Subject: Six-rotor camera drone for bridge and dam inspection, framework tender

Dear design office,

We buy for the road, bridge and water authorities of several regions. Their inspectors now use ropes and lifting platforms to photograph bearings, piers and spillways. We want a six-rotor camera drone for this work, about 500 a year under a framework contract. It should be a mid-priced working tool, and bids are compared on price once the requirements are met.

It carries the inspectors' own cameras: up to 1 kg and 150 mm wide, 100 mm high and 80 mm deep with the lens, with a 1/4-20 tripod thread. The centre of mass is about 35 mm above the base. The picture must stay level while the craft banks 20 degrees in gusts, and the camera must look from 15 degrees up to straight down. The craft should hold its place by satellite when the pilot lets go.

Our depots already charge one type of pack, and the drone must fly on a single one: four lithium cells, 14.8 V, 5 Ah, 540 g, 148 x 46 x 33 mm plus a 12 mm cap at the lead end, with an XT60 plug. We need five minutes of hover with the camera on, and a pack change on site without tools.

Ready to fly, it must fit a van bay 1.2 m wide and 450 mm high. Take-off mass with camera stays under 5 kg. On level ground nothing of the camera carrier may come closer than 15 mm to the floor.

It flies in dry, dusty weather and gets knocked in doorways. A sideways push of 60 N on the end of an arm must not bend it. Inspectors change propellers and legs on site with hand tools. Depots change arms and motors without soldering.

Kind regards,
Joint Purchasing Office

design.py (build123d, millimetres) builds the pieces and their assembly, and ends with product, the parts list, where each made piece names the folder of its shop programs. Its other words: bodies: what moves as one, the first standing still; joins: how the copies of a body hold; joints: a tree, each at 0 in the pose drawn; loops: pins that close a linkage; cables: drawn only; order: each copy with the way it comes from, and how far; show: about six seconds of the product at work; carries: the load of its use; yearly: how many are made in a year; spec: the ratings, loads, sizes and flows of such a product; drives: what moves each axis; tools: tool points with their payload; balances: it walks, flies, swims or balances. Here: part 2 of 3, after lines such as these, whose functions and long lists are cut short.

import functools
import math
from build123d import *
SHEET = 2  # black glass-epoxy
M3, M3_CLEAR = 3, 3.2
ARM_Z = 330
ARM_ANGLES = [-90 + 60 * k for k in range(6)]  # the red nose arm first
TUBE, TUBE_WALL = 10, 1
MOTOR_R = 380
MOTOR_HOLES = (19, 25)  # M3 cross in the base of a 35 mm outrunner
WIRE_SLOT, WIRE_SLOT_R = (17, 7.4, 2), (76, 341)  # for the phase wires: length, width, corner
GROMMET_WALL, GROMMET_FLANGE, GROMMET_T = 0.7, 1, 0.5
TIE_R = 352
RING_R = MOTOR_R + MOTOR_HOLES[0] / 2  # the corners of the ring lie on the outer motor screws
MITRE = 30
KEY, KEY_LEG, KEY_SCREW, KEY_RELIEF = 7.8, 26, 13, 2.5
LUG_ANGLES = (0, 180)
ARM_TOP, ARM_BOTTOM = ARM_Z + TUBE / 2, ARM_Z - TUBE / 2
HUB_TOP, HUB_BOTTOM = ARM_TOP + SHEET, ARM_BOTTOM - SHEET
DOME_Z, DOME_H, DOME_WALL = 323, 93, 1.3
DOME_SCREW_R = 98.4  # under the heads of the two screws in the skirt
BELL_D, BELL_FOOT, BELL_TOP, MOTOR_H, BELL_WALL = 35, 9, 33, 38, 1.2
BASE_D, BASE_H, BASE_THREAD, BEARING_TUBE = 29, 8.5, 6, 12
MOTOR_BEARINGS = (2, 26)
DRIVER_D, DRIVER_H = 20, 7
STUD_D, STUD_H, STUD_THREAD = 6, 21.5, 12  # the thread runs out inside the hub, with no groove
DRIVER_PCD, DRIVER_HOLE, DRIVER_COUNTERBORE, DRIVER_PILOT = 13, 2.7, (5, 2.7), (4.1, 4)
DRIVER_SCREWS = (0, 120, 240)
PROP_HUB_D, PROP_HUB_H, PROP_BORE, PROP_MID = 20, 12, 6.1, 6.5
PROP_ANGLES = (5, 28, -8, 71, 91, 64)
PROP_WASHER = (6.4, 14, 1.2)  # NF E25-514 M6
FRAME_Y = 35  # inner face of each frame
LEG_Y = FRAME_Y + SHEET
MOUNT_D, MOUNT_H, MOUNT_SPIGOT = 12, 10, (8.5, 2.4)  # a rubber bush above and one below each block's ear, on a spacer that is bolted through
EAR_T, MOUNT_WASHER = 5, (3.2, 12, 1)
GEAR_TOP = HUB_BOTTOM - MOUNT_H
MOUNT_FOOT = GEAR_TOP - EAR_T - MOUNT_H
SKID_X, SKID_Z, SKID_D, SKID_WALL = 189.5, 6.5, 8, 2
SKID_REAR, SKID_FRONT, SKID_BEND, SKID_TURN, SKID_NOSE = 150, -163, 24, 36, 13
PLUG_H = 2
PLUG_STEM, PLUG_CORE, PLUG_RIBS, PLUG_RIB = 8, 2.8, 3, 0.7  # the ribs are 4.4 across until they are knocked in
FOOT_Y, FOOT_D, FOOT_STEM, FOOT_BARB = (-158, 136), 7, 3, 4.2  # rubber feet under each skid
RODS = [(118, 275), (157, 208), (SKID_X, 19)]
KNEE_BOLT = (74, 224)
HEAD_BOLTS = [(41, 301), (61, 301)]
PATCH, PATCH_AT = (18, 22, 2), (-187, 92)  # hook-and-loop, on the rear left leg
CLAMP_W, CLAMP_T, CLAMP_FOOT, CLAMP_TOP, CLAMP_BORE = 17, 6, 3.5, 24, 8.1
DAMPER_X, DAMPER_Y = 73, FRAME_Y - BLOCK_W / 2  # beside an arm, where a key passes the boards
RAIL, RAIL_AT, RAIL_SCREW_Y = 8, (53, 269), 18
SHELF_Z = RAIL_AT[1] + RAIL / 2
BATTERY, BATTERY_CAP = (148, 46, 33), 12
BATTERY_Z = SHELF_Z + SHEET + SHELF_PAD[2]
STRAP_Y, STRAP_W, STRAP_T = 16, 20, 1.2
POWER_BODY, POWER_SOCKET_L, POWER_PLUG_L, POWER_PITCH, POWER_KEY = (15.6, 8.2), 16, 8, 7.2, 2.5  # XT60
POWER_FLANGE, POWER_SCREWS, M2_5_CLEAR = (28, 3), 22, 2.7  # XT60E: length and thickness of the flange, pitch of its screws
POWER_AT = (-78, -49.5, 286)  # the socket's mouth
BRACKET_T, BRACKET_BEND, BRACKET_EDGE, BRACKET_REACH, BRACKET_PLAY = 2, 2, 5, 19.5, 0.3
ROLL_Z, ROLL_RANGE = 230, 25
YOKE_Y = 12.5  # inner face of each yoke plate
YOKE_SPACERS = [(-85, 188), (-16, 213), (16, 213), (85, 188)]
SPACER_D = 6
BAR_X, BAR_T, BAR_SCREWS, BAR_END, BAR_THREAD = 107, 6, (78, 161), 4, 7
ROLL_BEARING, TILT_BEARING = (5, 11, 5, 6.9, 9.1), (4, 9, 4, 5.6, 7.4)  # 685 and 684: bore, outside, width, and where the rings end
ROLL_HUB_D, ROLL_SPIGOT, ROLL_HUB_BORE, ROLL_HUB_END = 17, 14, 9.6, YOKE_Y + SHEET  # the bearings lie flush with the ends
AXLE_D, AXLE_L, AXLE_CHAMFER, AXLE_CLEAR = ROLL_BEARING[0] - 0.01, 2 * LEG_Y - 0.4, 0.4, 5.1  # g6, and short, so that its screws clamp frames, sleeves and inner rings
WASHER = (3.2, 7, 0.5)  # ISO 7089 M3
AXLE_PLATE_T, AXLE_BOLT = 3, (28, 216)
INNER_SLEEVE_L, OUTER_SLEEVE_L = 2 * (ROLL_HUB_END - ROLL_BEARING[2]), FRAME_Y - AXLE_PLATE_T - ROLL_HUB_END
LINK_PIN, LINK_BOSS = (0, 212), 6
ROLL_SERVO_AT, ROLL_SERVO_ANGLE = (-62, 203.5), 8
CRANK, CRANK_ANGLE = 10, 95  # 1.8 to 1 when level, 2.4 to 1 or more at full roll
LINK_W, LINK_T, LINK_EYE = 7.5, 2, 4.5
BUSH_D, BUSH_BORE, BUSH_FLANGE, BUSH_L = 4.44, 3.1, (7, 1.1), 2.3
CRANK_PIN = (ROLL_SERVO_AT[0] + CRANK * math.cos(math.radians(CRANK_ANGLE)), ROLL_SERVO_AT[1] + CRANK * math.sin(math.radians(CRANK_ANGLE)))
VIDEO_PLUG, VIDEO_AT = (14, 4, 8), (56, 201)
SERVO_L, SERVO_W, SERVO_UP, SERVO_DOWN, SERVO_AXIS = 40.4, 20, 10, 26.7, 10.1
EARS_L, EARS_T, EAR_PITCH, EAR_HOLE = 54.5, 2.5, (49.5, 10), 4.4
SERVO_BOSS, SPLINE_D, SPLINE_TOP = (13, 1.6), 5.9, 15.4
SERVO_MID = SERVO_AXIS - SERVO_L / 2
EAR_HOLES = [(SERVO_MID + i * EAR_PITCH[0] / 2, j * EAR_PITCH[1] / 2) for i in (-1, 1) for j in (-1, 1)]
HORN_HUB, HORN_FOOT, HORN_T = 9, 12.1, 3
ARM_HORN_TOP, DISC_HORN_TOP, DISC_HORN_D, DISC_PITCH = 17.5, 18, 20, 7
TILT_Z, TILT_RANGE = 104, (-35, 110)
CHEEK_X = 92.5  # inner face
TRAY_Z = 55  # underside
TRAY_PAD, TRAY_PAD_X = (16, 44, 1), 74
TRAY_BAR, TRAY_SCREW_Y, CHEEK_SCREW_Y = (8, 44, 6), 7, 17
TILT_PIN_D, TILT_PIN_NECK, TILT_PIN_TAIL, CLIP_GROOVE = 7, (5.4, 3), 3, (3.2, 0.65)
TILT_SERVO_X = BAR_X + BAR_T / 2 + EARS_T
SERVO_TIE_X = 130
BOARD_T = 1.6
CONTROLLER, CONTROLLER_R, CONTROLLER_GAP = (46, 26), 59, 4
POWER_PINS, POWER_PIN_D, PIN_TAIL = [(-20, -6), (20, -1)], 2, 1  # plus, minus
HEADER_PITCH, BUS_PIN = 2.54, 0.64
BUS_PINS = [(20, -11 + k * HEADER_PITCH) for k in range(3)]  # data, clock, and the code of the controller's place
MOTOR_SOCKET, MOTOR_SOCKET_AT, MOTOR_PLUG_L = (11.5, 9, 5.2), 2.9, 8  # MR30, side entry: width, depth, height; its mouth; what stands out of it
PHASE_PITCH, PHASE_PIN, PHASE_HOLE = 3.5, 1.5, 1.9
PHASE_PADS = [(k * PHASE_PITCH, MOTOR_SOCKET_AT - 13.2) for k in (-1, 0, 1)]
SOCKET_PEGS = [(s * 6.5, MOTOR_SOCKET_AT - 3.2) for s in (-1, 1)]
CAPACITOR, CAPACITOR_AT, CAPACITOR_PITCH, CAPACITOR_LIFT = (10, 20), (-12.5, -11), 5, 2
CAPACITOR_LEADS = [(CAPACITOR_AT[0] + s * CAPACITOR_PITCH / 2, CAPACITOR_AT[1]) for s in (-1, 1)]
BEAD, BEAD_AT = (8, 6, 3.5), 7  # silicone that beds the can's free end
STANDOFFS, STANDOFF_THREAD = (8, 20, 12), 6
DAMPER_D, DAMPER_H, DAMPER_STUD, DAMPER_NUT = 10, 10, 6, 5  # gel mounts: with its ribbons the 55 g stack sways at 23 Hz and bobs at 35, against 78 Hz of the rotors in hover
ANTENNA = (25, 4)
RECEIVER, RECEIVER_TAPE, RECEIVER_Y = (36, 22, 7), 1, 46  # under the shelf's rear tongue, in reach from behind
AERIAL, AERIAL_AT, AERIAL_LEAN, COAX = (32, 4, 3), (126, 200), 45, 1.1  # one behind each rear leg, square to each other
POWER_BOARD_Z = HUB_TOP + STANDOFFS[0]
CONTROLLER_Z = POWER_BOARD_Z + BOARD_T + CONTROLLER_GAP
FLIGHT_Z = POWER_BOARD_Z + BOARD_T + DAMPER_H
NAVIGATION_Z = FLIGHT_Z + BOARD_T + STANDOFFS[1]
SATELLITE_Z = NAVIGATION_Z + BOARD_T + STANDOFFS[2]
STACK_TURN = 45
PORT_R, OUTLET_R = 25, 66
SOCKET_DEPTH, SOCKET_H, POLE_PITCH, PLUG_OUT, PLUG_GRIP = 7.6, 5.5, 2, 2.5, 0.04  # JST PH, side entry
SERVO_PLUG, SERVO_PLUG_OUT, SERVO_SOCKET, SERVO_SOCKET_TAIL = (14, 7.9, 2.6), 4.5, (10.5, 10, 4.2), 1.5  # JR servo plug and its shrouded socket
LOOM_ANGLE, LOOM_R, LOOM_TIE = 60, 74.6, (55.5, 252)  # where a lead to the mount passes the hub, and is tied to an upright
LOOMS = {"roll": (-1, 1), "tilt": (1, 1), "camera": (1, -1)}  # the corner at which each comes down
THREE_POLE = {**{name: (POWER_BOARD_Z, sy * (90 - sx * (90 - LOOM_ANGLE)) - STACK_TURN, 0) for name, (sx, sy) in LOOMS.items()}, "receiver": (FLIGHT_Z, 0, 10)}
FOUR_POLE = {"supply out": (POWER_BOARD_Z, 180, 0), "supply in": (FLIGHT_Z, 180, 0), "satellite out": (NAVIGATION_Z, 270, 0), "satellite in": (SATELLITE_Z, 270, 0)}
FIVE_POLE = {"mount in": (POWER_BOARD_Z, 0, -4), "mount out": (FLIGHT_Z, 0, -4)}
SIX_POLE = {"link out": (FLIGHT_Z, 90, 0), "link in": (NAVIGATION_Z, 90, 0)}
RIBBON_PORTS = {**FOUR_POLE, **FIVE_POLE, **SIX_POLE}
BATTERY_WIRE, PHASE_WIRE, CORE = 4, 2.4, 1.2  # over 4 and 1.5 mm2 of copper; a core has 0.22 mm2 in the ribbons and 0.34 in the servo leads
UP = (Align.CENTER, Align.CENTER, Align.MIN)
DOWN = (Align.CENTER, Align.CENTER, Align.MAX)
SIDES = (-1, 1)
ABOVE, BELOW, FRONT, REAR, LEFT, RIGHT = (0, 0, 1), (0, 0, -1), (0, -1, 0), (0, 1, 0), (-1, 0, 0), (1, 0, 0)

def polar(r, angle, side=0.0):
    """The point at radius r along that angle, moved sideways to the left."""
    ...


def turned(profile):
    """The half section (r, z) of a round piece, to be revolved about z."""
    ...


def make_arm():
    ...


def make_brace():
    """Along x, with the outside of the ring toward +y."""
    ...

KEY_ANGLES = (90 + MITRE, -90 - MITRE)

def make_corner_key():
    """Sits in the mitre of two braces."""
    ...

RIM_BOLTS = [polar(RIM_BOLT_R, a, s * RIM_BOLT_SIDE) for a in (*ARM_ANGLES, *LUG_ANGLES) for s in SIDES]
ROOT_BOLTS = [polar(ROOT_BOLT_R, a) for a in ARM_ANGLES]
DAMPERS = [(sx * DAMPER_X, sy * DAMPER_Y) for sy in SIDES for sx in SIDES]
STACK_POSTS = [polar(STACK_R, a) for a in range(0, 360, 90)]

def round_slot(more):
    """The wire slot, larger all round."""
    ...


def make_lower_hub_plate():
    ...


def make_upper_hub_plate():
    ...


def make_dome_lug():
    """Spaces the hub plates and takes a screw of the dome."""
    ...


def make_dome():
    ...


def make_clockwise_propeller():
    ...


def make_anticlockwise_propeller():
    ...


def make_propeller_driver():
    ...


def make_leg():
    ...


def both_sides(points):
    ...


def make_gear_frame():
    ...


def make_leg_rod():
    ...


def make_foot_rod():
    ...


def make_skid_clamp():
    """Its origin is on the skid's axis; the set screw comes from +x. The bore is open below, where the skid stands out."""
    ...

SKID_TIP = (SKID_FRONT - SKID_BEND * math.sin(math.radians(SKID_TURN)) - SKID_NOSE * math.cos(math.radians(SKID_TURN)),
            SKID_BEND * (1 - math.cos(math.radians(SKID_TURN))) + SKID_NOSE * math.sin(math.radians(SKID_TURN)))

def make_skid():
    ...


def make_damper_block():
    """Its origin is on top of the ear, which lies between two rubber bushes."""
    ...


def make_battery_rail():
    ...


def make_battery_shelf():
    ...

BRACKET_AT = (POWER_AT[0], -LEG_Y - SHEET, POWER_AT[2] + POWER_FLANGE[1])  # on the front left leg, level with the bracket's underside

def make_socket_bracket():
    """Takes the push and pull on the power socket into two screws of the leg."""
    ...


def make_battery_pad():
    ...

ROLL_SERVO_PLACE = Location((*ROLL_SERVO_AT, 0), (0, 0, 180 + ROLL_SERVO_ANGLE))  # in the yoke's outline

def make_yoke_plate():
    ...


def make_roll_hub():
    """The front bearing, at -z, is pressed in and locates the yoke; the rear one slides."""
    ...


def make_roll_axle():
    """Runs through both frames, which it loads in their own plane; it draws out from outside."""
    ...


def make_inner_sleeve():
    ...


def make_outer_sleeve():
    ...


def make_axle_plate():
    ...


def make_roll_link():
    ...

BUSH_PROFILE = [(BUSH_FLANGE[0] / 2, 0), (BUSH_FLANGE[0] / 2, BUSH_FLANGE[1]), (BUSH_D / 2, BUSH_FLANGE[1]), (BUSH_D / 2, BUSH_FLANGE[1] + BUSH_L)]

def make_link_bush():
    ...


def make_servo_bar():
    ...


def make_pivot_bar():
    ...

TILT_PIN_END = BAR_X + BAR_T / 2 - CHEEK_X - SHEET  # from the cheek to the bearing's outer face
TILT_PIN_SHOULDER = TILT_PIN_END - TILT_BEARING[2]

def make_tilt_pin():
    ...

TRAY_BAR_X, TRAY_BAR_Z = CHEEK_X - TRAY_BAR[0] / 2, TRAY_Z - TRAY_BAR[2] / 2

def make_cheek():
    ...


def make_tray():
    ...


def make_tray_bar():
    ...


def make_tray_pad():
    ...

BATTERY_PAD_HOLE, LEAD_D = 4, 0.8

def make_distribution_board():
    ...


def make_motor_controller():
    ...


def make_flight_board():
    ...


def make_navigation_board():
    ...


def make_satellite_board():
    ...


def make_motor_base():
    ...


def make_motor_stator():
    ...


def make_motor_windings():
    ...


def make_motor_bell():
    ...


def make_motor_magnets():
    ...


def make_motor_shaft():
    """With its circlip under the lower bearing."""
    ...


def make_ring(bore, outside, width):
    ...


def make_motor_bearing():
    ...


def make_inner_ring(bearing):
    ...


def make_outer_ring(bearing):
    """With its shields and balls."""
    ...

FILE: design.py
def make_servo_case():
    with BuildPart() as case:
        with BuildSketch(Plane.XY.offset(-SERVO_DOWN)):
            with Locations((SERVO_MID, 0)):
                RectangleRounded(SERVO_L, SERVO_W, 1)
        extrude(amount=SERVO_UP + SERVO_DOWN)
        with BuildSketch(Plane.XY.offset(-2), Plane.XY.offset(5 - SERVO_DOWN)):  # seams between lid, middle and floor
            with Locations((SERVO_MID, 0)):
                Rectangle(SERVO_L + 1, SERVO_W + 1)
                Rectangle(SERVO_L - 0.6, SERVO_W - 0.6, mode=Mode.SUBTRACT)
        extrude(amount=0.3, mode=Mode.SUBTRACT)
        with BuildSketch():
            with Locations((SERVO_MID, 0)):
                RectangleRounded(EARS_L, SERVO_W, 1.6)
            with Locations(*EAR_HOLES):
                Circle(EAR_HOLE / 2, mode=Mode.SUBTRACT)
        extrude(amount=EARS_T)
        with BuildSketch(Plane.XY.offset(SERVO_UP)):
            Circle(SERVO_BOSS[0] / 2)
            with Locations((-8, 0)):
                Circle(5)
        extrude(amount=SERVO_BOSS[1])
        with Locations((0, 0, SERVO_UP + SERVO_BOSS[1])):
            Hole(SPLINE_D / 2 + 0.05, 5)
    return case.part


def make_servo_output():
    with BuildPart() as output:
        with Locations((0, 0, SPLINE_TOP)):
            Cylinder(SPLINE_D / 2, SPLINE_TOP - SERVO_UP - SERVO_BOSS[1] + 5, align=DOWN)
            Hole(M3 / 2, 5)
    return output.part


def horn(top, shape, holes):
    """An aluminium horn on the servo's spline, in the servo's own heights."""
    with BuildPart() as part:
        with Locations((0, 0, top)):
            Cylinder(HORN_HUB / 2, top - HORN_FOOT, align=DOWN)
        extrude(Plane.XY.offset(top) * shape, amount=-HORN_T)
        Cylinder(SPLINE_D / 2, SPLINE_TOP, align=UP, mode=Mode.SUBTRACT)
        Hole(M3_CLEAR / 2)
        with Locations(*holes):
            Hole(M3 / 2)
    return part.part


DISC_HOLES = [polar(DISC_PITCH, a) for a in range(0, 360, 90)]


def make_arm_horn():
    return horn(ARM_HORN_TOP, Pos(CRANK / 2, 0) * SlotCenterToCenter(CRANK, 8), [(CRANK, 0)])


def make_disc_horn():
    return horn(DISC_HORN_TOP, Circle(DISC_HORN_D / 2), DISC_HOLES)


def make_gear_damper():
    """A stepped rubber bush as its spacer squeezes it; z = 0 is the face that bears on the ear."""
    spigot, depth = MOUNT_SPIGOT
    with BuildPart() as bush:
        revolve(turned([(SPACER_D / 2, -depth), (spigot / 2, -depth), (spigot / 2, 0), (MOUNT_D / 2, 0), (MOUNT_D / 2, MOUNT_H - 0.5), (MOUNT_D / 2 - 0.5, MOUNT_H), (SPACER_D / 2, MOUNT_H)]))
    return bush.part


def make_skid_foot():
    """A push-in bumper, its head and barb as the tube shapes them; z = 0 is the skid's axis."""
    bore = SKID_D / 2 - SKID_WALL
    with BuildPart() as foot:
        revolve(turned([(0, -SKID_Z), (FOOT_D / 2 - 1, -SKID_Z), (FOOT_D / 2, -bore - 0.5), (FOOT_BARB / 2, -bore), (FOOT_BARB / 2, -bore / 2), (FOOT_STEM / 2 - 0.5, 0), (0, 0)]))
        with BuildSketch(Plane.XZ):
            Circle(SKID_D / 2)
            Circle(bore, mode=Mode.SUBTRACT)
        extrude(amount=FOOT_D, both=True, mode=Mode.SUBTRACT)
        with Locations((0, 0, -bore / 2)):
            Cylinder(FOOT_STEM / 2, 2 * SKID_WALL, align=DOWN)
    return foot.part


def make_board_damper():
    """Silicone gel bonded between a stud below and a tapped plate above."""
    with BuildPart() as damper:
        revolve(turned([(0, -DAMPER_STUD), (M3 / 2, -DAMPER_STUD), (M3 / 2, 0), (DAMPER_D / 2, 0), (DAMPER_D / 2, 1), (DAMPER_D / 2 - 0.6, DAMPER_H / 2), (DAMPER_D / 2, DAMPER_H - 1),
                        (DAMPER_D / 2, DAMPER_H), (M3 / 2, DAMPER_H), (M3 / 2, DAMPER_H - DAMPER_NUT), (0, DAMPER_H - DAMPER_NUT)]))
    return damper.part


def make_standoff(length):
    with BuildPart() as standoff:
        with BuildSketch():
            RegularPolygon(2.75, 6, major_radius=False)
        extrude(amount=length)
        Cylinder(M3 / 2, DAMPER_STUD, align=DOWN)
        with Locations((0, 0, length)):
            Hole(M3 / 2, STANDOFF_THREAD)
    return standoff.part


def make_battery():
    """Four pouch cells in shrink wrap; the leads leave under the cap at -x."""
    length, width, height = BATTERY
    with BuildPart() as battery:
        Box(*BATTERY, align=UP)
        fillet(battery.edges(), 2.5)
        with Locations((-length / 2, 0, 6)):
            Box(2 * BATTERY_CAP, width - 2, height - 10, align=UP)
    return battery.part


def make_battery_strap():
    with BuildPart() as strap:
        with BuildSketch(Plane.YZ):
            height = BATTERY_Z + BATTERY[2] - SHELF_Z
            with Locations((0, height / 2)):
                RectangleRounded(BATTERY[1] + 2 * STRAP_T, height + 2 * STRAP_T, 2)
                RectangleRounded(BATTERY[1], height, 0.8, mode=Mode.SUBTRACT)
        extrude(amount=STRAP_W / 2, both=True)
    return strap.part


def power_section(less=0.0):
    """Two corners are cut off as the key. On an XT60 they lie beside the minus pole, and the square end is plus."""
    with BuildSketch() as sketch:
        Rectangle(POWER_BODY[0] - less, POWER_BODY[1] - less)
        chamfer(sketch.vertices().group_by(Axis.X)[-1], POWER_KEY - less / 3)
    return sketch.sketch


def make_power_socket():
    """Its mouth lies on z = 0 and faces down."""
    with BuildPart() as socket:
        extrude(power_section(), amount=POWER_SOCKET_L)
        with BuildSketch():
            RectangleRounded(POWER_FLANGE[0], POWER_BODY[1], 3)
            with GridLocations(POWER_SCREWS, 0, 2, 1):
                Circle(M2_5_CLEAR / 2, mode=Mode.SUBTRACT)
        extrude(amount=POWER_FLANGE[1])
        extrude(power_section(2), amount=POWER_PLUG_L, mode=Mode.SUBTRACT)
    return socket.part


def make_power_plug():
    with BuildPart() as plug:
        extrude(power_section(), amount=-POWER_PLUG_L)
        extrude(power_section(2 - PLUG_GRIP), amount=POWER_PLUG_L - 0.5)
    return plug.part


def motor_section(less=0.0):
    """Across a motor's socket, lying on its board; the two upper corners are cut off as the key."""
    width, _, height = MOTOR_SOCKET
    with BuildSketch() as sketch:
        with Locations((0, height / 2)):
            Rectangle(width - less, height - less)
        chamfer(sketch.vertices().group_by(Axis.Y)[-1], 1.2 - less / 3)
    return Plane.XZ.offset(-MOTOR_SOCKET_AT) * sketch.sketch


def make_motor_socket():
    """In its controller's x and y, from the board's top; the mouth faces +y."""
    _, depth, height = MOTOR_SOCKET
    with BuildPart() as socket:
        extrude(motor_section(), amount=depth, dir=FRONT)
        for points, d in ((PHASE_PADS, PHASE_PIN), (SOCKET_PEGS, LEAD_D)):
            with Locations(*[(*p, height / 2) for p in points]):
                Cylinder(d / 2, height / 2 + BOARD_T + PIN_TAIL, align=DOWN)
        with Locations(*[(x, y - PHASE_PIN / 2, height / 2) for x, y in PHASE_PADS]):
            Box(PHASE_PIN + 0.1, MOTOR_SOCKET_AT - depth - PHASE_PADS[0][1] + PHASE_PIN, PHASE_PIN, align=(Align.CENTER, Align.MIN, Align.CENTER))
        with Locations((0, SOCKET_PEGS[0][1], height / 2)):
            Box(2 * SOCKET_PEGS[1][0] + 1, 1, 1)
        extrude(motor_section(1.6), amount=depth - 3, dir=FRONT, mode=Mode.SUBTRACT)
    return socket.part


def make_motor_plug():
    with BuildPart() as plug:
        extrude(motor_section(0.4), amount=MOTOR_PLUG_L, dir=REAR)
        extrude(motor_section(1.6 - PLUG_GRIP), amount=MOTOR_SOCKET[1] - 3.5, dir=FRONT)
    return plug.part


def make_skid_plug():
    """With its ribs as the tube presses them."""
    pitch = PLUG_STEM / (PLUG_RIBS + 0.5)
    with BuildPart() as plug:
        Cylinder(SKID_D / 2, PLUG_H, align=UP)
        fillet(plug.edges().sort_by(Axis.Z)[-1], PLUG_H / 2)
        Cylinder(PLUG_CORE / 2, PLUG_STEM, align=DOWN)
        with Locations(*[(0, 0, -pitch * k) for k in range(1, PLUG_RIBS + 1)]):
            Cylinder((SKID_D + PLUG_GRIP) / 2 - SKID_WALL, PLUG_RIB, align=UP)
    return plug.part


def make_block(length, width, height):
    """The case of a small bought unit."""
    with BuildPart() as block:
        Box(length, width, height, align=UP)
        chamfer(block.faces().sort_by(Axis.Z)[-1].edges(), min(height / 8, 0.6))
    return block.part


CAPACITOR_AXIS = Plane((CAPACITOR_AT[0], CAPACITOR_AT[1] + 2, BOARD_T + CAPACITOR_LIFT + CAPACITOR[0] / 2), z_dir=REAR)


def make_capacitor():
    """Lies along y over the controller, on its bent leads."""
    d, length = CAPACITOR
    z = CAPACITOR_AXIS.origin.Z
    with BuildPart() as capacitor:
        with Locations(CAPACITOR_AXIS):
            Cylinder(d / 2, length, align=UP)
        fillet(capacitor.edges().filter_by(GeomType.CIRCLE), 0.8)
        with Locations(*[(*lead, -PIN_TAIL) for lead in CAPACITOR_LEADS]):
            Cylinder(LEAD_D / 2, z + PIN_TAIL, align=UP)
        with Locations(*[(x, y + 1, z) for x, y in CAPACITOR_LEADS]):
            Box(LEAD_D, 3, LEAD_D)
    return capacitor.part


def make_capacitor_bead():
    with BuildPart() as bead:
        with BuildSketch(Plane.XY.offset(BOARD_T)):
            with Locations((CAPACITOR_AT[0], BEAD_AT)):
                RectangleRounded(*BEAD[:2], 2)
        extrude(amount=BEAD[2])
        with Locations(CAPACITOR_AXIS):
            Cylinder(CAPACITOR[0] / 2 + 0.02, CAPACITOR[1], align=UP, mode=Mode.SUBTRACT)
    return bead.part


def make_power_pin():
    """A shouldered pin that spaces a controller from the distribution board."""
    r, end = POWER_PIN_D / 2, BOARD_T + PIN_TAIL
    with BuildPart() as pin:
        revolve(turned([(0, -end), (r, -end), (r, 0), (r + 0.7, 0), (r + 0.7, CONTROLLER_GAP), (r, CONTROLLER_GAP), (r, CONTROLLER_GAP + end), (0, CONTROLLER_GAP + end)]))
    return pin.part


def make_bus_header():
    with BuildPart() as header:
        with Locations(*BUS_PINS):
            Box(HEADER_PITCH, HEADER_PITCH + 0.02, CONTROLLER_GAP, align=UP)
            with Locations((0, 0, CONTROLLER_GAP / 2)):
                Box(BUS_PIN, BUS_PIN, CONTROLLER_GAP + 2 * (BOARD_T + PIN_TAIL))
    return header.part


def make_socket(poles):
    """Its mouth lies on x = 0 and faces +x; a slot in the roof keys the plug."""
    width = POLE_PITCH * poles + 3.9
    with BuildPart() as socket:
        with Locations((-3, 0)):
            Box(6, width, SOCKET_H, align=UP)
        with Locations((0, 0, SOCKET_H / 2)):
            Box(10, width - 2.1, SOCKET_H - 1.8, mode=Mode.SUBTRACT)
        with Locations((0, 0, SOCKET_H)):
            Box(6, 2.2, 2, mode=Mode.SUBTRACT)
        with Locations((-6, 0)):
            with GridLocations(0, POLE_PITCH, 1, poles):
                Box(2 * (SOCKET_DEPTH - 6), 0.5, 0.5, align=UP)
    return socket.part


def make_plug(poles):
    width = POLE_PITCH * poles + 1.8
    with BuildPart() as plug:
        with Locations(((PLUG_OUT - 5) / 2, 0, SOCKET_H / 2)):
            Box(PLUG_OUT + 5, width + PLUG_GRIP, SOCKET_H - 1.8 + PLUG_GRIP)
        with Locations((PLUG_OUT / 2 - 1, 0, SOCKET_H - 1)):
            Box(PLUG_OUT + 2, 2, 0.9, align=UP)
        with Locations((PLUG_OUT - 0.5, 0, SOCKET_H / 2)):
            Box(1, width + 1.2, SOCKET_H - 1)
    return plug.part


def servo_plug_section(less=0.0):
    """Two corners are cut off as the key."""
    with BuildSketch() as sketch:
        with Locations((0, SERVO_SOCKET[2] / 2)):
            Rectangle(SERVO_PLUG[1] - less, SERVO_PLUG[2] - less)
        chamfer(sketch.vertices().group_by(Axis.Y)[-1], 0.7)
    return Plane.YZ * sketch.sketch


def make_servo_socket():
    """Its mouth lies on x = 0 and faces +x."""
    with BuildPart() as socket:
        Box(*SERVO_SOCKET, align=(Align.MAX, Align.CENTER, Align.MIN))
        extrude(servo_plug_section(PLUG_GRIP), amount=SERVO_PLUG[0] - SERVO_PLUG_OUT + 0.2, dir=LEFT, mode=Mode.SUBTRACT)
        with Locations((-SERVO_SOCKET[0] - SERVO_SOCKET_TAIL / 2, 0)):
            with GridLocations(0, HEADER_PITCH, 1, 3):
                Box(SERVO_SOCKET_TAIL + 1, BUS_PIN, BUS_PIN, align=UP)
    return socket.part


def make_servo_plug():
    with BuildPart() as plug:
        extrude(Pos(SERVO_PLUG_OUT, 0, 0) * servo_plug_section(), amount=SERVO_PLUG[0], dir=LEFT)
    return plug.part


def make_grommet():
    """Lines a wire slot; z = 0 is the arm's top."""
    with BuildPart() as grommet:
        for more, start, height in ((GROMMET_FLANGE, 0, GROMMET_T), (0, -TUBE_WALL, TUBE_WALL), (0.25, -TUBE_WALL - GROMMET_T, GROMMET_T)):
            with BuildSketch(Plane.XY.offset(start)):
                RectangleRounded(*round_slot(more))
                RectangleRounded(*round_slot(-GROMMET_WALL), mode=Mode.SUBTRACT)
            extrude(amount=height)
    return grommet.part


def make_cable_tie(width, depth, top, rise):
    """Round a bar along x and the wires on it, with its head below."""
    half = [(width / 2, -depth / 2), (width / 2, depth / 2), (top / 2, depth / 2 + rise)]
    loop = half + [(-y, z) for y, z in reversed(half)]
    with BuildPart() as tie:
        with BuildSketch(Plane.YZ):
            Polygon(*loop, align=None)
            offset(amount=1)
            Polygon(*loop, align=None, mode=Mode.SUBTRACT)
        extrude(amount=1.25, both=True)
        with Locations((0, 0, -depth / 2)):
            Box(4.7, 5, 3.6, align=DOWN)
    return tie.part


def make_button_screw(length):
    """ISO 7380, M3."""
    with BuildPart() as screw:
        with BuildSketch(Plane.XZ):
            with BuildLine():
                Polyline((1.15, 1.65), (0, 1.65), (0, -length), (1.15, -length), (1.5, 0.35 - length), (1.5, 0), (2.85, 0), (2.85, 0.25))
                RadiusArc((2.85, 0.25), (1.15, 1.65), -3.2)
            make_face()
        revolve()
        with BuildSketch(Plane.XY.offset(1.65)):
            RegularPolygon(1, 6, major_radius=False)
        extrude(amount=-1, mode=Mode.SUBTRACT)
    return screw.part


def make_cap_screw(d, length):
    """ISO 4762, M2.5 or M3."""
    head, key = {2.5: (4.5, 2), 3: (5.5, 2.5)}[d]
    with BuildPart() as screw:
        revolve(turned([(0, -length), (0.38 * d, -length), (d / 2, 0.12 * d - length), (d / 2, 0), (head / 2, 0), (head / 2, 0.9 * d), (0.45 * head, d), (0, d)]))
        with BuildSketch(Plane.XY.offset(d)):
            RegularPolygon(key / 2, 6, major_radius=False)
        extrude(amount=-0.55 * d, mode=Mode.SUBTRACT)
    return screw.part


def make_set_screw(length):
    """ISO 4026, M3."""
    with BuildPart() as screw:
        Cylinder(M3 / 2, length, align=DOWN)
        chamfer(screw.edges().sort_by(Axis.Z)[0], 0.35)
        with BuildSketch():
            RegularPolygon(0.75, 6, major_radius=False)
        extrude(amount=-1.5, mode=Mode.SUBTRACT)
    return screw.part


def make_lock_nut(d):
    """ISO 10511, M3 or M6."""
    flats, body, height = {3: (5.5, 2.4, 4), 6: (10, 5.2, 7)}[d]
    with BuildPart() as nut:
        with BuildSketch():
            RegularPolygon(flats / 2, 6, major_radius=False)
        extrude(amount=body)
        with Locations((0, 0, body)):
            Cone(0.47 * flats, 0.4 * flats, height - body, align=UP)
        Hole(d / 2)
    return nut.part


def make_nut(d):
    """ISO 4032, M2.5 or M3."""
    flats, height = {2.5: (5, 2), 3: (5.5, 2.4)}[d]
    with BuildPart() as nut:
        with BuildSketch():
            RegularPolygon(flats / 2, 6, major_radius=False)
        extrude(amount=height)
        Hole(d / 2)
    return nut.part


def make_clip():
    """DIN 6799, for a groove of 3.2."""
    with BuildPart() as clip:
        with BuildSketch():
            Circle(3.5)
            Circle(CLIP_GROOVE[0] / 2, mode=Mode.SUBTRACT)
            with Locations((2.5, 0)):
                Rectangle(5, 2.7, mode=Mode.SUBTRACT)
        extrude(amount=0.6)
    return clip.part


# ================================================================ Places

def facing(point, way):
    """A place at the point, with z along the way."""
    return Location(Plane(point, z_dir=way))


def upright(y):
    """A plate drawn in x and z, which fills the sheet's thickness in front of y."""
    return Pos(0, y, 0) * Rot(90, 0, 0)


def front_and_rear(points, y):
    """Screws or nuts at (x, z) on the faces at -y and +y, their z outward."""
    return [facing((x, s * y, z), (0, s, 0)) for s in SIDES for x, z in points]


FLIP = Rot(180, 0, 0)
AT_ARMS = [Rot(0, 0, a) for a in ARM_ANGLES]
AT_MOTORS = [arm * Pos(MOTOR_R, 0, ARM_TOP) for arm in AT_ARMS]
AT_ROTORS = [Pos(*polar(MOTOR_R, a), ARM_TOP) * Rot(0, 0, turn) for a, turn in zip(ARM_ANGLES, PROP_ANGLES)]
AT_CONTROLLERS = [Rot(0, 0, a - 90) * Pos(0, CONTROLLER_R, 0) for a in ARM_ANGLES]
AT_STACK = Rot(0, 0, STACK_TURN)
AT_PORTS = {name: AT_STACK * Rot(0, 0, edge) * Pos(OUTLET_R if name in LOOMS else PORT_R, along, z + BOARD_T) for name, (z, edge, along) in {**THREE_POLE, **RIBBON_PORTS}.items()}
RING_Z = ARM_Z - TUBE
RING_SIDE = RING_R * math.cos(math.radians(MITRE))
AT_ROLL_SERVO = upright(EARS_T - YOKE_Y) * ROLL_SERVO_PLACE
AT_ROLL_HORN = upright(EARS_T - YOKE_Y) * Pos(*ROLL_SERVO_AT) * Rot(0, 0, CRANK_ANGLE)
HORN_Y = EARS_T - YOKE_Y - ARM_HORN_TOP
LINK_Y = HORN_Y - BUSH_FLANGE[1] - BUSH_L / 2
LINK_ANGLE = math.degrees(math.atan2(LINK_PIN[1] - CRANK_PIN[1], LINK_PIN[0] - CRANK_PIN[0]))
AT_TILT_SERVO = Location(Plane((TILT_SERVO_X, 0, TILT_Z), x_dir=(0, 0, -1), z_dir=(-1, 0, 0)))
AT_BARS = [Location(Plane((s * (BAR_X - BAR_T / 2), 0, TILT_Z), x_dir=(0, 0, -1), z_dir=(s, 0, 0))) for s in SIDES]
AT_TILT_PIN = Location(Plane((-CHEEK_X - SHEET, 0, TILT_Z), x_dir=(0, 0, 1), z_dir=(-1, 0, 0)))
AT_POWER = Pos(*POWER_AT)
AT_AERIALS = [Location(Plane((s * AERIAL_AT[0], LEG_Y + SHEET, AERIAL_AT[1]), x_dir=(s * math.cos(math.radians(AERIAL_LEAN)), 0, -math.sin(math.radians(AERIAL_LEAN))), z_dir=REAR)) for s in SIDES]
TILT_SERVO_TOP = TILT_Z + SERVO_L - SERVO_AXIS
LEAD_W, LEAD_T = 3 * CORE + 0.6, CORE + 0.2  # the room of a three-core lead under a tie
CORNERS = [(sx, sy) for sy in SIDES for sx in SIDES]  # front left, front right, rear left, rear right
SKID_WAY = (0, -math.cos(math.radians(SKID_TURN)), math.sin(math.radians(SKID_TURN)))
SET_SCREW_L = 4


def at_corner(sx, sy, y, thickness):
    """A plate drawn for the right side, standing outward from y at that corner."""
    return Rot(0, 0, 90 - 90 * sx) * upright(y + thickness if sx * sy > 0 else -y)


if __name__ == "__main__":
    arm, brace, corner_key, dome_lug = make_arm(), make_brace(), make_corner_key(), make_dome_lug()
    base, stator, windings, bell = make_motor_base(), make_motor_stator(), make_motor_windings(), make_motor_bell()
    magnets, shaft, motor_bearing, driver = make_motor_magnets(), make_motor_shaft(), make_motor_bearing(), make_propeller_driver()
    clockwise, anticlockwise = make_clockwise_propeller(), make_anticlockwise_propeller()
    leg, frame, leg_rod, foot_rod, clamp = make_leg(), make_gear_frame(), make_leg_rod(), make_foot_rod(), make_skid_clamp()
    skid, skid_plug, block, rail, strap = make_skid(), make_skid_plug(), make_damper_block(), make_battery_rail(), make_battery_strap()
    yoke, sleeve, axle_plate, bush = make_yoke_plate(), make_outer_sleeve(), make_axle_plate(), make_link_bush()
    cheek, tray_bar, tray_pad, case, output = make_cheek(), make_tray_bar(), make_tray_pad(), make_servo_case(), make_servo_output()
    controller, capacitor, power_pin, bus_header = make_motor_controller(), make_capacitor(), make_power_pin(), make_bus_header()
    gear_damper, board_damper, spacer = make_gear_damper(), make_board_damper(), make_ring(M3, SPACER_D, 2 * YOKE_Y)
    grommet, tie, loom_tie = make_grommet(), make_cable_tie(TUBE, TUBE, PHASE_WIRE, 5), make_cable_tie(11, SHEET, LEAD_W, LEAD_T)
    motor_socket, motor_plug, bead, aerial = make_motor_socket(), make_motor_plug(), make_capacitor_bead(), make_block(*AERIAL)
    damper_spacer, damper_washer, skid_foot = make_ring(M3, SPACER_D, HUB_BOTTOM - MOUNT_FOOT), make_ring(*MOUNT_WASHER), make_skid_foot()
    socket = {3: make_servo_socket(), 4: make_socket(4), 5: make_socket(5), 6: make_socket(6)}
    plug = {3: make_servo_plug(), 4: make_plug(4), 5: make_plug(5), 6: make_plug(6)}
    roll_inner, roll_outer = make_inner_ring(ROLL_BEARING), make_outer_ring(ROLL_BEARING)
    button = {length: make_button_screw(length) for length in (5, 6, 8, 10, 14, 20, 25)}
    cap = {size: make_cap_screw(*size) for size in ((2.5, 8), (3, 20))}
    standoff = {length: make_standoff(length) for length in STANDOFFS}
    nut, prop_nut, prop_washer, set_screw = make_lock_nut(3), make_lock_nut(STUD_D), make_ring(*PROP_WASHER), make_set_screw(SET_SCREW_L)
    plain_nut, small_nut, washer, damper_sleeve = make_nut(3), make_nut(2.5), make_ring(*WASHER), make_ring(M3_CLEAR, SPACER_D, TUBE)

    assembly = Compound(children=[
        Pos(0, 0, HUB_BOTTOM) * make_lower_hub_plate(),  # Lower hub plate-1
        Pos(0, 0, ARM_TOP) * make_upper_hub_plate(),  # Upper hub plate-1
        AT_ARMS[0] * Pos(0, 0, ARM_Z) * arm,  # Nose arm-1
        *[at * Pos(0, 0, ARM_Z) * arm for at in AT_ARMS[1:]],  # Arm
        *[Rot(0, 0, a) * Pos(0, 0, ARM_BOTTOM) * dome_lug for a in LUG_ANGLES],  # Dome lug
        *[Pos(*p, HUB_TOP) * cap[3, 20] for p in RIM_BOLTS],  # Hub bolt
        *[Pos(*p, HUB_BOTTOM) * FLIP * nut for p in RIM_BOLTS],  # Hub nut
        *[Pos(*p, HUB_BOTTOM) * FLIP * button[20] for p in ROOT_BOLTS],  # Root bolt
        *[Pos(*p, HUB_TOP) * nut for p in ROOT_BOLTS],  # Root nut
        *[Pos(*p, ARM_BOTTOM) * damper_sleeve for p in DAMPERS],  # Damper sleeve
        *[Pos(*p, HUB_TOP) * cap[3, 20] for p in DAMPERS],  # Damper bolt
        *[at * Rot(0, 0, -60) * Pos(0, RING_SIDE, RING_Z) * brace for at in AT_ARMS],  # Brace
        *[at * Pos(RING_R, 0, RING_Z - TUBE / 2 + TUBE_WALL) * corner_key for at in AT_ARMS],  # Corner key
        *[at * Pos(RING_R, 0, RING_Z - TUBE / 2) * Pos(*polar(KEY_SCREW, a)) * FLIP * button[8] for at in AT_ARMS for a in KEY_ANGLES],  # Key screw
        Pos(0, 0, DOME_Z) * make_dome(),  # Dome-1
        *[facing((*polar(DOME_SCREW_R, a), ARM_Z), (*polar(1, a), 0)) * button[8] for a in LUG_ANGLES],  # Dome screw

        *[at * base for at in AT_MOTORS],  # Motor base
        *[at * stator for at in AT_MOTORS],  # Motor stator
        *[at * windings for at in AT_MOTORS],  # Motor windings
        *[at * Pos(0, 0, z) * motor_bearing for at in AT_MOTORS for z in MOTOR_BEARINGS],  # Motor bearing
        *[at * bell for at in AT_ROTORS],  # Motor bell
        *[at * magnets for at in AT_ROTORS],  # Motor magnets
        *[at * shaft for at in AT_ROTORS],  # Motor shaft
        *[at * Pos(-MOTOR_HOLES[0] / 2, 0, -TUBE_WALL) * FLIP * button[6] for at in AT_MOTORS],  # Inner motor screw
        *[at * Pos(MOTOR_HOLES[0] / 2, 0, -2 * TUBE) * FLIP * button[25] for at in AT_MOTORS],  # Outer motor screw
        *[at * Pos(TIE_R, 0, ARM_Z) * tie for at in AT_ARMS],  # Cable tie
        *[at * Pos(r, 0, ARM_TOP) * grommet for r in WIRE_SLOT_R for at in AT_ARMS],  # Grommet
        *[at * Pos(0, 0, MOTOR_H) * driver for at in AT_ROTORS],  # Propeller driver
        *[at * Pos(*polar(DRIVER_PCD / 2, a), MOTOR_H + DRIVER_H - DRIVER_COUNTERBORE[1]) * cap[2.5, 8] for at in AT_ROTORS for a in DRIVER_SCREWS],  # Driver screw
        *[at * Pos(0, 0, MOTOR_H + DRIVER_H) * clockwise for at in AT_ROTORS[::2]],  # Clockwise propeller
        *[at * Pos(0, 0, MOTOR_H + DRIVER_H) * anticlockwise for at in AT_ROTORS[1::2]],  # Anticlockwise propeller
        *[at * Pos(0, 0, MOTOR_H + DRIVER_H + PROP_HUB_H) * prop_washer for at in AT_ROTORS],  # Propeller washer
        *[at * Pos(0, 0, MOTOR_H + DRIVER_H + PROP_HUB_H + PROP_WASHER[2]) * prop_nut for at in AT_ROTORS],  # Propeller nut

        *[upright(y) * frame for y in (-FRAME_Y, LEG_Y)],  # Gear frame
        *[at_corner(*c, LEG_Y, SHEET) * leg for c in CORNERS],  # Leg
        *[facing((x, -LEG_Y, z), (0, 1, 0)) * leg_rod for x, z in both_sides(RODS[:2])],  # Leg rod
        *[facing((x, CLAMP_T - LEG_Y, z), (0, 1, 0)) * foot_rod for x, z in both_sides(RODS[2:])],  # Foot rod
        *[at * button[8] for at in front_and_rear(both_sides(RODS[:2]), LEG_Y + SHEET)],  # Rod screw
        *[at * button[14] for at in front_and_rear(both_sides(RODS[2:]), LEG_Y + SHEET)],  # Foot screw
        *[at * button[10] for at in front_and_rear(both_sides([KNEE_BOLT]), LEG_Y + SHEET)],  # Knee screw
        *[at * FLIP * nut for at in front_and_rear(both_sides([KNEE_BOLT]), FRAME_Y)],  # Knee nut
        *[at * Pos(0, 0, BRACKET_T * (k in (0, 2))) * button[14] for k, at in enumerate(front_and_rear(both_sides(HEAD_BOLTS), LEG_Y + SHEET))],  # Head screw
        *[Pos(sx * SKID_X, 0, SKID_Z) * at_corner(-sx, sy, LEG_Y - CLAMP_T, CLAMP_T) * clamp for sx, sy in CORNERS],  # Skid clamp
        *[facing((sx * (SKID_X - SKID_D / 2 - SET_SCREW_L), sy * (LEG_Y - CLAMP_T / 2), SKID_Z), (-sx, 0, 0)) * set_screw for sx, sy in CORNERS],  # Skid set screw
        *[Pos(s * SKID_X, 0, SKID_Z) * skid for s in SIDES],  # Skid
        *[Pos(s * SKID_X, 0, SKID_Z) * at * skid_plug for at in (facing((0, *SKID_TIP), SKID_WAY), facing((0, SKID_REAR, 0), (0, 1, 0))) for s in SIDES],  # Skid plug
        *[Pos(s * SKID_X, y, SKID_Z) * skid_foot for y in FOOT_Y for s in SIDES],  # Skid foot
        *[Pos(sx * DAMPER_X, sy * DAMPER_Y, GEAR_TOP) * Rot(0, 0, 90 - 90 * sx) * block for sx, sy in CORNERS],  # Damper block
        *[Pos(*p, GEAR_TOP) * at * gear_damper for at in (Pos(), Pos(0, 0, -EAR_T) * FLIP) for p in DAMPERS],  # Gear damper
        *[Pos(*p, MOUNT_FOOT) * damper_spacer for p in DAMPERS],  # Damper spacer
        *[Pos(*p, MOUNT_FOOT) * FLIP * damper_washer for p in DAMPERS],  # Damper washer
        *[Pos(*p, MOUNT_FOOT - MOUNT_WASHER[2]) * FLIP * button[10] for p in DAMPERS],  # Damper screw

        *[Location(Plane((sx * LOOM_TIE[0], sy * (FRAME_Y + SHEET / 2), LOOM_TIE[1]), x_dir=ABOVE, z_dir=(0, sy, 0))) * loom_tie for sx, sy in LOOMS.values()],  # Loom tie
        upright(LEG_Y) * Pos(*PATCH_AT) * make_block(*PATCH),  # Leg patch-1

        *[Pos(x, 0, z) * rail for x, z in both_sides([RAIL_AT])],  # Battery rail
        *[at * button[8] for at in front_and_rear(both_sides([RAIL_AT]), LEG_Y)],  # Rail screw
        Pos(0, 0, SHELF_Z) * make_battery_shelf(),  # Battery shelf-1
        *[Pos(sx * RAIL_AT[0], sy * RAIL_SCREW_Y, SHELF_Z + SHEET) * button[8] for sx, sy in CORNERS],  # Shelf screw
        Pos(0, 0, SHELF_Z + SHEET) * make_battery_pad(),  # Battery pad-1
        Pos(0, 0, BATTERY_Z) * Rot(0, 0, 90) * make_battery(),  # Battery-1
        *[Pos(0, s * STRAP_Y, SHELF_Z) * Rot(0, 0, 90) * strap for s in SIDES],  # Battery strap
        Pos(*BRACKET_AT) * make_socket_bracket(),  # Socket bracket-1
        AT_POWER * make_power_socket(),  # Power socket-1
        *[AT_POWER * Pos(s * POWER_SCREWS / 2, 0) * FLIP * cap[2.5, 8] for s in SIDES],  # Socket screw
        *[AT_POWER * Pos(s * POWER_SCREWS / 2, 0, POWER_FLANGE[1] + BRACKET_T) * Rot(0, 0, 30) * small_nut for s in SIDES],  # Socket nut
        AT_POWER * make_power_plug(),  # Power plug-1

        *[upright(y) * axle_plate for y in (AXLE_PLATE_T - FRAME_Y, FRAME_Y)],  # Axle plate
        *[at * button[5] for at in front_and_rear(both_sides([AXLE_BOLT]), LEG_Y)],  # Axle plate screw
        facing((0, -AXLE_L / 2, ROLL_Z), REAR) * make_roll_axle(),  # Roll axle-1
        facing((0, -INNER_SLEEVE_L / 2, ROLL_Z), REAR) * make_inner_sleeve(),  # Inner sleeve-1
        *[at * sleeve for at in front_and_rear([(0, ROLL_Z)], ROLL_HUB_END)],  # Outer sleeve
        *[at * washer for at in front_and_rear([(0, ROLL_Z)], LEG_Y)],  # Axle washer
        *[at * button[6] for at in front_and_rear([(0, ROLL_Z)], LEG_Y + WASHER[2])],  # Axle screw
        *[at * FLIP * roll_inner for at in front_and_rear([(0, ROLL_Z)], ROLL_HUB_END)],  # Roll bearing inner ring
        *[at * FLIP * roll_outer for at in front_and_rear([(0, ROLL_Z)], ROLL_HUB_END)],  # Roll bearing outer ring
        facing((0, 0, ROLL_Z), (0, 1, 0)) * make_roll_hub(),  # Roll hub-1
        *[upright(y) * yoke for y in (-YOKE_Y, YOKE_Y + SHEET)],  # Yoke plate
        *[facing((x, -YOKE_Y, z), (0, 1, 0)) * spacer for x, z in YOKE_SPACERS],  # Yoke spacer
        *[at * button[8] for at in front_and_rear(YOKE_SPACERS + both_sides([(BAR_X, z) for z in BAR_SCREWS]), YOKE_Y + SHEET)],  # Yoke screw
        *[at * case for at in (AT_ROLL_SERVO, AT_TILT_SERVO)],  # Servo case
        *[at * output for at in (AT_ROLL_SERVO, AT_TILT_SERVO)],  # Servo output
        *[AT_ROLL_SERVO * Pos(*p, EARS_T + SHEET) * button[10] for p in EAR_HOLES],  # Roll servo screw
        *[AT_ROLL_SERVO * Pos(*p) * FLIP * Rot(0, 0, 30) * nut for p in EAR_HOLES],  # Roll servo nut
        AT_ROLL_HORN * make_arm_horn(),  # Arm horn-1
        AT_ROLL_HORN * Pos(0, 0, ARM_HORN_TOP) * button[6],  # Arm horn screw-1
        AT_ROLL_HORN * Pos(CRANK, 0, ARM_HORN_TOP) * bush,  # Link bush-1
        AT_ROLL_HORN * Pos(CRANK, 0, ARM_HORN_TOP + BUSH_PROFILE[-1][1]) * button[8],  # Crank screw-1
        upright(LINK_Y + LINK_T / 2) * Pos(*CRANK_PIN) * Rot(0, 0, LINK_ANGLE) * make_roll_link(),  # Roll link-1
        facing((LINK_PIN[0], AXLE_PLATE_T - FRAME_Y, LINK_PIN[1]), (0, 1, 0)) * bush,  # Link bush-2
        facing((LINK_PIN[0], -LEG_Y, LINK_PIN[1]), (0, -1, 0)) * button[14],  # Link screw-1
        facing((LINK_PIN[0], AXLE_PLATE_T - FRAME_Y + BUSH_PROFILE[-1][1], LINK_PIN[1]), (0, 1, 0)) * nut,  # Link nut-1
        upright(-YOKE_Y - SHEET) * Pos(*VIDEO_AT) * make_block(VIDEO_PLUG[0], VIDEO_PLUG[2], VIDEO_PLUG[1]),  # Camera socket-1

        AT_BARS[0] * make_pivot_bar(),  # Pivot bar-1
        AT_BARS[1] * make_servo_bar(),  # Servo bar-1
        *[AT_TILT_SERVO * Pos(*p) * FLIP * button[8] for p in EAR_HOLES],  # Tilt servo screw
        Pos(SERVO_TIE_X, 0, TILT_SERVO_TOP - SERVO_L / 2) * make_cable_tie(SERVO_W, SERVO_L, LEAD_W, LEAD_T),  # Servo tie-1
        AT_TILT_SERVO * make_disc_horn(),  # Disc horn-1
        AT_TILT_SERVO * Pos(0, 0, DISC_HORN_TOP + SHEET) * button[8],  # Disc horn screw-1
        *[AT_TILT_SERVO * Pos(s * DISC_PITCH, 0, DISC_HORN_TOP + SHEET) * button[5] for s in SIDES],  # Cheek screw
        AT_TILT_PIN * make_tilt_pin(),  # Tilt pin-1
        AT_TILT_PIN * Pos(0, 0, -SHEET) * FLIP * button[8],  # Tilt pin screw-1
        AT_TILT_PIN * Pos(0, 0, TILT_PIN_SHOULDER) * make_inner_ring(TILT_BEARING),  # Tilt bearing inner ring-1
        AT_TILT_PIN * Pos(0, 0, TILT_PIN_SHOULDER) * make_outer_ring(TILT_BEARING),  # Tilt bearing outer ring-1
        AT_TILT_PIN * Pos(0, 0, TILT_PIN_END + 0.02) * make_clip(),  # Tilt clip-1
        *[Location(Plane((x, 0, 0), x_dir=(0, 1, 0), z_dir=(1, 0, 0))) * cheek for x in (-CHEEK_X - SHEET, CHEEK_X)],  # Cheek
        *[Pos(s * TRAY_BAR_X, 0, TRAY_BAR_Z) * tray_bar for s in SIDES],  # Tray bar
        *[facing((sx * (CHEEK_X + SHEET), sy * CHEEK_SCREW_Y, TRAY_BAR_Z), (sx, 0, 0)) * button[8] for sx, sy in CORNERS],  # Tray bar screw
        Pos(0, 0, TRAY_Z) * make_tray(),  # Tray-1
        *[Pos(sx * TRAY_BAR_X, sy * TRAY_SCREW_Y, TRAY_Z + SHEET) * button[8] for sx, sy in CORNERS],  # Tray screw
        *[Pos(s * TRAY_PAD_X, 0, TRAY_Z + SHEET) * tray_pad for s in SIDES],  # Tray pad

        Pos(0, RECEIVER_Y, SHELF_Z) * FLIP * make_block(*RECEIVER[:2], RECEIVER[2] + RECEIVER_TAPE),  # Receiver-1
        *[at * aerial for at in AT_AERIALS],  # Aerial
        *[Pos(*p, HUB_TOP) * standoff[STANDOFFS[0]] for p in STACK_POSTS],  # Low standoff
        *[Pos(*p, ARM_TOP) * FLIP * plain_nut for p in STACK_POSTS],  # Standoff nut
        Pos(0, 0, POWER_BOARD_Z) * make_distribution_board(),  # Distribution board-1
        *[at * Pos(*p, POWER_BOARD_Z + BOARD_T) * power_pin for at in AT_CONTROLLERS for p in POWER_PINS],  # Power pin
        *[at * Pos(0, 0, POWER_BOARD_Z + BOARD_T) * bus_header for at in AT_CONTROLLERS],  # Bus header
        *[at * Pos(0, 0, CONTROLLER_Z) * controller for at in AT_CONTROLLERS],  # Motor controller
        *[at * Pos(0, 0, CONTROLLER_Z) * capacitor for at in AT_CONTROLLERS],  # Capacitor
        *[at * Pos(0, 0, CONTROLLER_Z) * bead for at in AT_CONTROLLERS],  # Capacitor bead
        *[at * Pos(0, 0, CONTROLLER_Z + BOARD_T) * motor_socket for at in AT_CONTROLLERS],  # Motor socket
        *[at * Pos(0, 0, CONTROLLER_Z + BOARD_T) * motor_plug for at in AT_CONTROLLERS],  # Motor plug
        *[Pos(*p, POWER_BOARD_Z + BOARD_T) * board_damper for p in STACK_POSTS],  # Board damper
        AT_STACK * Pos(0, 0, FLIGHT_Z) * make_flight_board(),  # Flight board-1
        *[Pos(*p, FLIGHT_Z + BOARD_T) * standoff[STANDOFFS[1]] for p in STACK_POSTS],  # Long standoff
        AT_STACK * Pos(0, 0, NAVIGATION_Z) * make_navigation_board(),  # Navigation board-1
        *[Pos(*p, NAVIGATION_Z + BOARD_T) * standoff[STANDOFFS[2]] for p in STACK_POSTS],  # Top standoff
        AT_STACK * Pos(0, 0, SATELLITE_Z) * make_satellite_board(),  # Satellite board-1
        *[Pos(*p, SATELLITE_Z + BOARD_T) * button[6] for p in STACK_POSTS],  # Stack screw
        AT_STACK * Pos(0, 0, SATELLITE_Z + BOARD_T) * make_block(ANTENNA[0], *ANTENNA),  # Patch antenna-1
        *[AT_PORTS[name] * socket[3] for name in THREE_POLE],  # Three-pole socket
        *[AT_PORTS[name] * plug[3] for name in THREE_POLE],  # Three-pole plug
        *[AT_PORTS[name] * socket[4] for name in FOUR_POLE],  # Four-pole socket
        *[AT_PORTS[name] * plug[4] for name in FOUR_POLE],  # Four-pole plug
        *[AT_PORTS[name] * socket[5] for name in FIVE_POLE],  # Five-pole socket
        *[AT_PORTS[name] * plug[5] for name in FIVE_POLE],  # Five-pole plug
        *[AT_PORTS[name] * socket[6] for name in SIX_POLE],  # Six-pole socket
        *[AT_PORTS[name] * plug[6] for name in SIX_POLE],  # Six-pole plug
    ])


# ================================================================ Product

def copies(name, *numbers):
    """The first n copies of a piece, or those of the numbers given."""
    return [f"{name}-{n}" for n in (range(1, numbers[0] + 1) if len(numbers) == 1 else numbers)]


def made(folder, material, finish, **more):
    return {"folder": folder, "material": material, "finish": finish, **more}


def bought(name, material, finish, grams, **more):
    return {"bought": name, "material": material, "finish": finish, "grams": grams, **more}


def thread(d, start, end, male=False):
    return {"male": male, "d": d, "pitch": {2.5: 0.45, 3: 0.5}[d], "from": list(start), "to": list(end)}


def standoff_unit(length, kind, material, finish, grams):
    return bought(f"{kind} hexagon standoff M3, {length} long, stud 6", material, finish, grams,
                  threads=[thread(3, (0, 0, 0), (0, 0, -DAMPER_STUD), True), thread(3, (0, 0, length), (0, 0, length - STANDOFF_THREAD))])


def nylon_screw(length):
    return bought(f"nylon button head screw M3 x {length}", "PA6", "black plastic", 0.1, threads=[thread(3, (0, 0, 0), (0, 0, -length), True)])


def put(names, way, travel):
    return {"put": [names] if isinstance(names, str) else list(names), "from": list(way), "travel": travel}


def first(name):
    return {"put": [name]}


def group(name, *steps):
    return {"group": name, "steps": list(steps)}


def way_of(angle):
    return (*polar(1, angle), 0)


LAMINATE, ALLOY, TUBE_ALLOY = "FR4", "aluminium 6061-T6", "aluminium 6063-T6"
HARD_ALLOY, SHEET_ALLOY, BRASS, STAINLESS = "aluminium 7075-T6", "aluminium 5052-H32", "brass C360", "stainless steel 303"
SKID_ALLOY = "aluminium 6061-T4"  # bends to three diameters as it is sold; the loaded craft stands on a quarter of its yield
AXLE_STEEL = "stainless steel 17-4PH H900"  # holds if the mount jams and the roll servo stalls
BLACK_SHEET, BLACK_ANODISED = "#222224 plastic", "#1e1e21 anodised aluminium"
MOTOR = "brushless outrunner motor 3538, 770 KV, 14.8 V 20 A 350 W, shaft 4"
SERVO = "digital servo, standard case, 60 g, metal gears, 180 degrees of travel, 1.76 N m at 6 V 2.3 A"
RADIO = "radio receiver 2.4 GHz, 5 V, sum signal output, on foam tape, with two self-adhesive aerials on coaxial leads"
BUTTON_SCREWS = {
    5: ["Axle plate screw", "Cheek screw"], 6: ["Axle screw", "Arm horn screw", "Inner motor screw"],
    8: ["Key screw", "Rod screw", "Rail screw", "Shelf screw", "Yoke screw", "Crank screw", "Disc horn screw", "Tilt servo screw", "Tilt pin screw", "Tray bar screw", "Tray screw"],
    10: ["Knee screw", "Damper screw", "Roll servo screw"], 14: ["Head screw", "Foot screw", "Link screw"], 20: ["Root bolt"], 25: ["Outer motor screw"]}

PIECES = {
    "Nose arm": made("arm", TUBE_ALLOY, "#d8402c anodised aluminium"),
    "Arm": made("arm", TUBE_ALLOY, BLACK_ANODISED),
    "Brace": made("brace", TUBE_ALLOY, BLACK_ANODISED),
    "Dome": made("dome", "ABS", "#141416 gloss plastic"),
    "Propeller driver": made("propeller_driver", HARD_ALLOY, BLACK_ANODISED),
    "Skid": made("skid", SKID_ALLOY, "#4c5458 anodised aluminium"),
    "Socket bracket": made("socket_bracket", SHEET_ALLOY, BLACK_ANODISED),
    "Link bush": made("link_bush", BRASS, "brass"),
    **{name: made(name.lower().replace(" ", "_"), LAMINATE, BLACK_SHEET) for name in (
        "Lower hub plate", "Upper hub plate", "Leg", "Gear frame", "Battery shelf", "Yoke plate", "Cheek", "Tray")},
    **{name: made(name.lower().replace(" ", "_"), ALLOY, BLACK_ANODISED) for name in (
        "Leg rod", "Foot rod", "Skid clamp", "Damper block", "Axle plate", "Roll link", "Servo bar", "Pivot bar", "Tray bar")},
    **{name: made(name.lower().replace(" ", "_"), ALLOY, "aluminium") for name in ("Corner key", "Dome lug", "Battery rail", "Roll hub", "Inner sleeve", "Outer sleeve")},
    "Roll axle": made("roll_axle", AXLE_STEEL, "stainless steel"),
    "Tilt pin": made("tilt_pin", STAINLESS, "stainless steel"),
    **{name: made(name.lower().replace(" ", "_"), "foam", "#26242a foam") for name in ("Battery pad", "Tray pad")},
    **{name: made(name.lower().replace(" ", "_"), "FR4", "red plastic") for name in ("Motor controller", "Flight board", "Navigation board")},
    **{name: made(name.lower().replace(" ", "_"), "FR4", "black plastic") for name in ("Distribution board", "Satellite board")},

    "Motor base": bought(MOTOR, "aluminium", BLACK_ANODISED, 15, threads=[thread(3, (s * MOTOR_HOLES[0] / 2, 0, 0), (s * MOTOR_HOLES[0] / 2, 0, BASE_THREAD)) for s in SIDES]),
    "Motor stator": bought(MOTOR, "electrical steel", "steel", 35),
    "Motor windings": bought(MOTOR, "copper", "copper", 21),
    "Motor bearing": bought(MOTOR, "bearing steel", "steel", 1),
    "Motor bell": bought(MOTOR, "aluminium and steel", BLACK_ANODISED, 26, threads=[thread(2.5, (*polar(DRIVER_PCD / 2, a), MOTOR_H), (*polar(DRIVER_PCD / 2, a), BELL_TOP)) for a in DRIVER_SCREWS]),
    "Motor magnets": bought(MOTOR, "neodymium", "nickel", 22),
    "Motor shaft": bought(MOTOR, "hardened steel", "steel", 4),
    **{f"{hand} propeller": bought(f"propeller 13 x 6.5 inch, {hand.lower()}, bore 6, balanced", "PA6-GF30", "#c2c6c9 plastic", 30) for hand in ("Clockwise", "Anticlockwise")},
    "Servo case": bought(SERVO, "PA6-GF30", "black plastic", 58.8),
    "Servo output": bought(SERVO, "brass", "brass", 1.2, threads=[thread(3, (0, 0, SPLINE_TOP), (0, 0, SPLINE_TOP - 5))]),
    "Arm horn": bought("servo arm horn, 25 teeth, M3 at 10", "aluminium", BLACK_ANODISED, 1.5, threads=[thread(3, (CRANK, 0, ARM_HORN_TOP), (CRANK, 0, ARM_HORN_TOP - HORN_T))]),
    "Disc horn": bought("servo disc horn, 25 teeth, four M3 on 14", "aluminium", "aluminium", 2.5, threads=[thread(3, (*p, DISC_HORN_TOP), (*p, DISC_HORN_TOP - HORN_T)) for p in DISC_HOLES]),
    "Gear damper": bought("stepped isolator bush 12 x 10.5, spigot 8.5, bore 6, 50 Shore A", "rubber CR", "black rubber", 1.2),
    "Damper washer": bought("penny washer M3, 12 x 1", "stainless steel", "stainless steel", 0.8),
    "Board damper": bought("silicone gel buffer mount 10 x 10 M3, 0.5 N/mm, stud 6 mm and tapped hole", "silicone on steel", "#8fa3b0 rubber", 2,
                           threads=[thread(3, (0, 0, 0), (0, 0, -DAMPER_STUD), True), thread(3, (0, 0, DAMPER_H), (0, 0, DAMPER_H - DAMPER_NUT))]),
    "Low standoff": standoff_unit(STANDOFFS[0], "brass", "brass", "brass", 1.8),
    "Long standoff": standoff_unit(STANDOFFS[1], "nylon", "PA6", "black plastic", 0.6), "Top standoff": standoff_unit(STANDOFFS[2], "nylon", "PA6", "black plastic", 0.4),
    "Damper sleeve": bought("aluminium round spacer M3 x 10, plain, outside 6", "aluminium", "aluminium", 0.55),
    "Skid plug": bought("ribbed tube end plug for tube dia. 8 x 2", "polyethylene", "black plastic", 0.2),
    "Skid foot": bought("push-in rubber bumper 7 x 2.5, barbed stem 3", "rubber EPDM", "black rubber", 0.15),
    **{name: bought("aluminium round spacer M3 x 25, threaded, outside 6", "aluminium", BLACK_ANODISED, 1.5, threads=[thread(3, (0, 0, 0), (0, 0, 2 * YOKE_Y))]) for name in ("Yoke spacer", "Damper spacer")},
    "Battery": bought("lithium polymer flight battery 4S, 14.8 V 5000 mAh 25C, with balance lead", "pouch cells in shrink wrap", "#1c1d22 plastic", 540),
    "Battery strap": bought("hook-and-loop battery strap 20 x 200", "fabric", "black fabric", 3, flexible=True),
    "Power socket": bought("keyed panel socket XT60E with flange, 60 A, 120 A for 10 s", "PA6", "black plastic", 4.5),
    "Power plug": bought("keyed battery plug XT60, 60 A, 120 A for 10 s", "PA6", "black plastic", 3.5),
    "Motor socket": bought("keyed socket MR30PW, three poles, side entry, 30 A", "PA6", "#e3b81e plastic", 1.4),
    "Motor plug": bought("keyed plug MR30, three poles, 30 A", "PA6", "#e3b81e plastic", 1.2),
    "Camera socket": bought("keyed three-pole socket, 2.54 mm pitch, 3 A, on foam tape", "PA6", "red plastic", 0.5),
    "Receiver": bought(RADIO, "ABS", "dark grey plastic", 8), "Aerial": bought(RADIO, "PVC", "black plastic", 0.5),
    "Patch antenna": bought("ceramic GPS patch antenna 25 x 25 x 4, surface mount", "ceramic", "#d9a58c plastic", 9),
    "Capacitor": bought("electrolytic capacitor 680 uF 25 V low ESR, 10 x 20, leads bent", "aluminium", "black plastic", 2.5),
    "Capacitor bead": bought("bead of neutral-cure silicone adhesive", "silicone", "white rubber", 0.15),
    "Power pin": bought("shouldered solder pin 2 mm, 30 A", "copper", "tin", 0.5),
    "Bus header": bought("board stacking header 1x3, 2.54 mm pitch, 4 mm", "brass", "black plastic", 0.2),
    **{name: bought("cable tie 2.5 x 100, nylon, 80 N", "PA6", "black plastic", 0.2, flexible=True) for name in ("Cable tie", "Loom tie")},
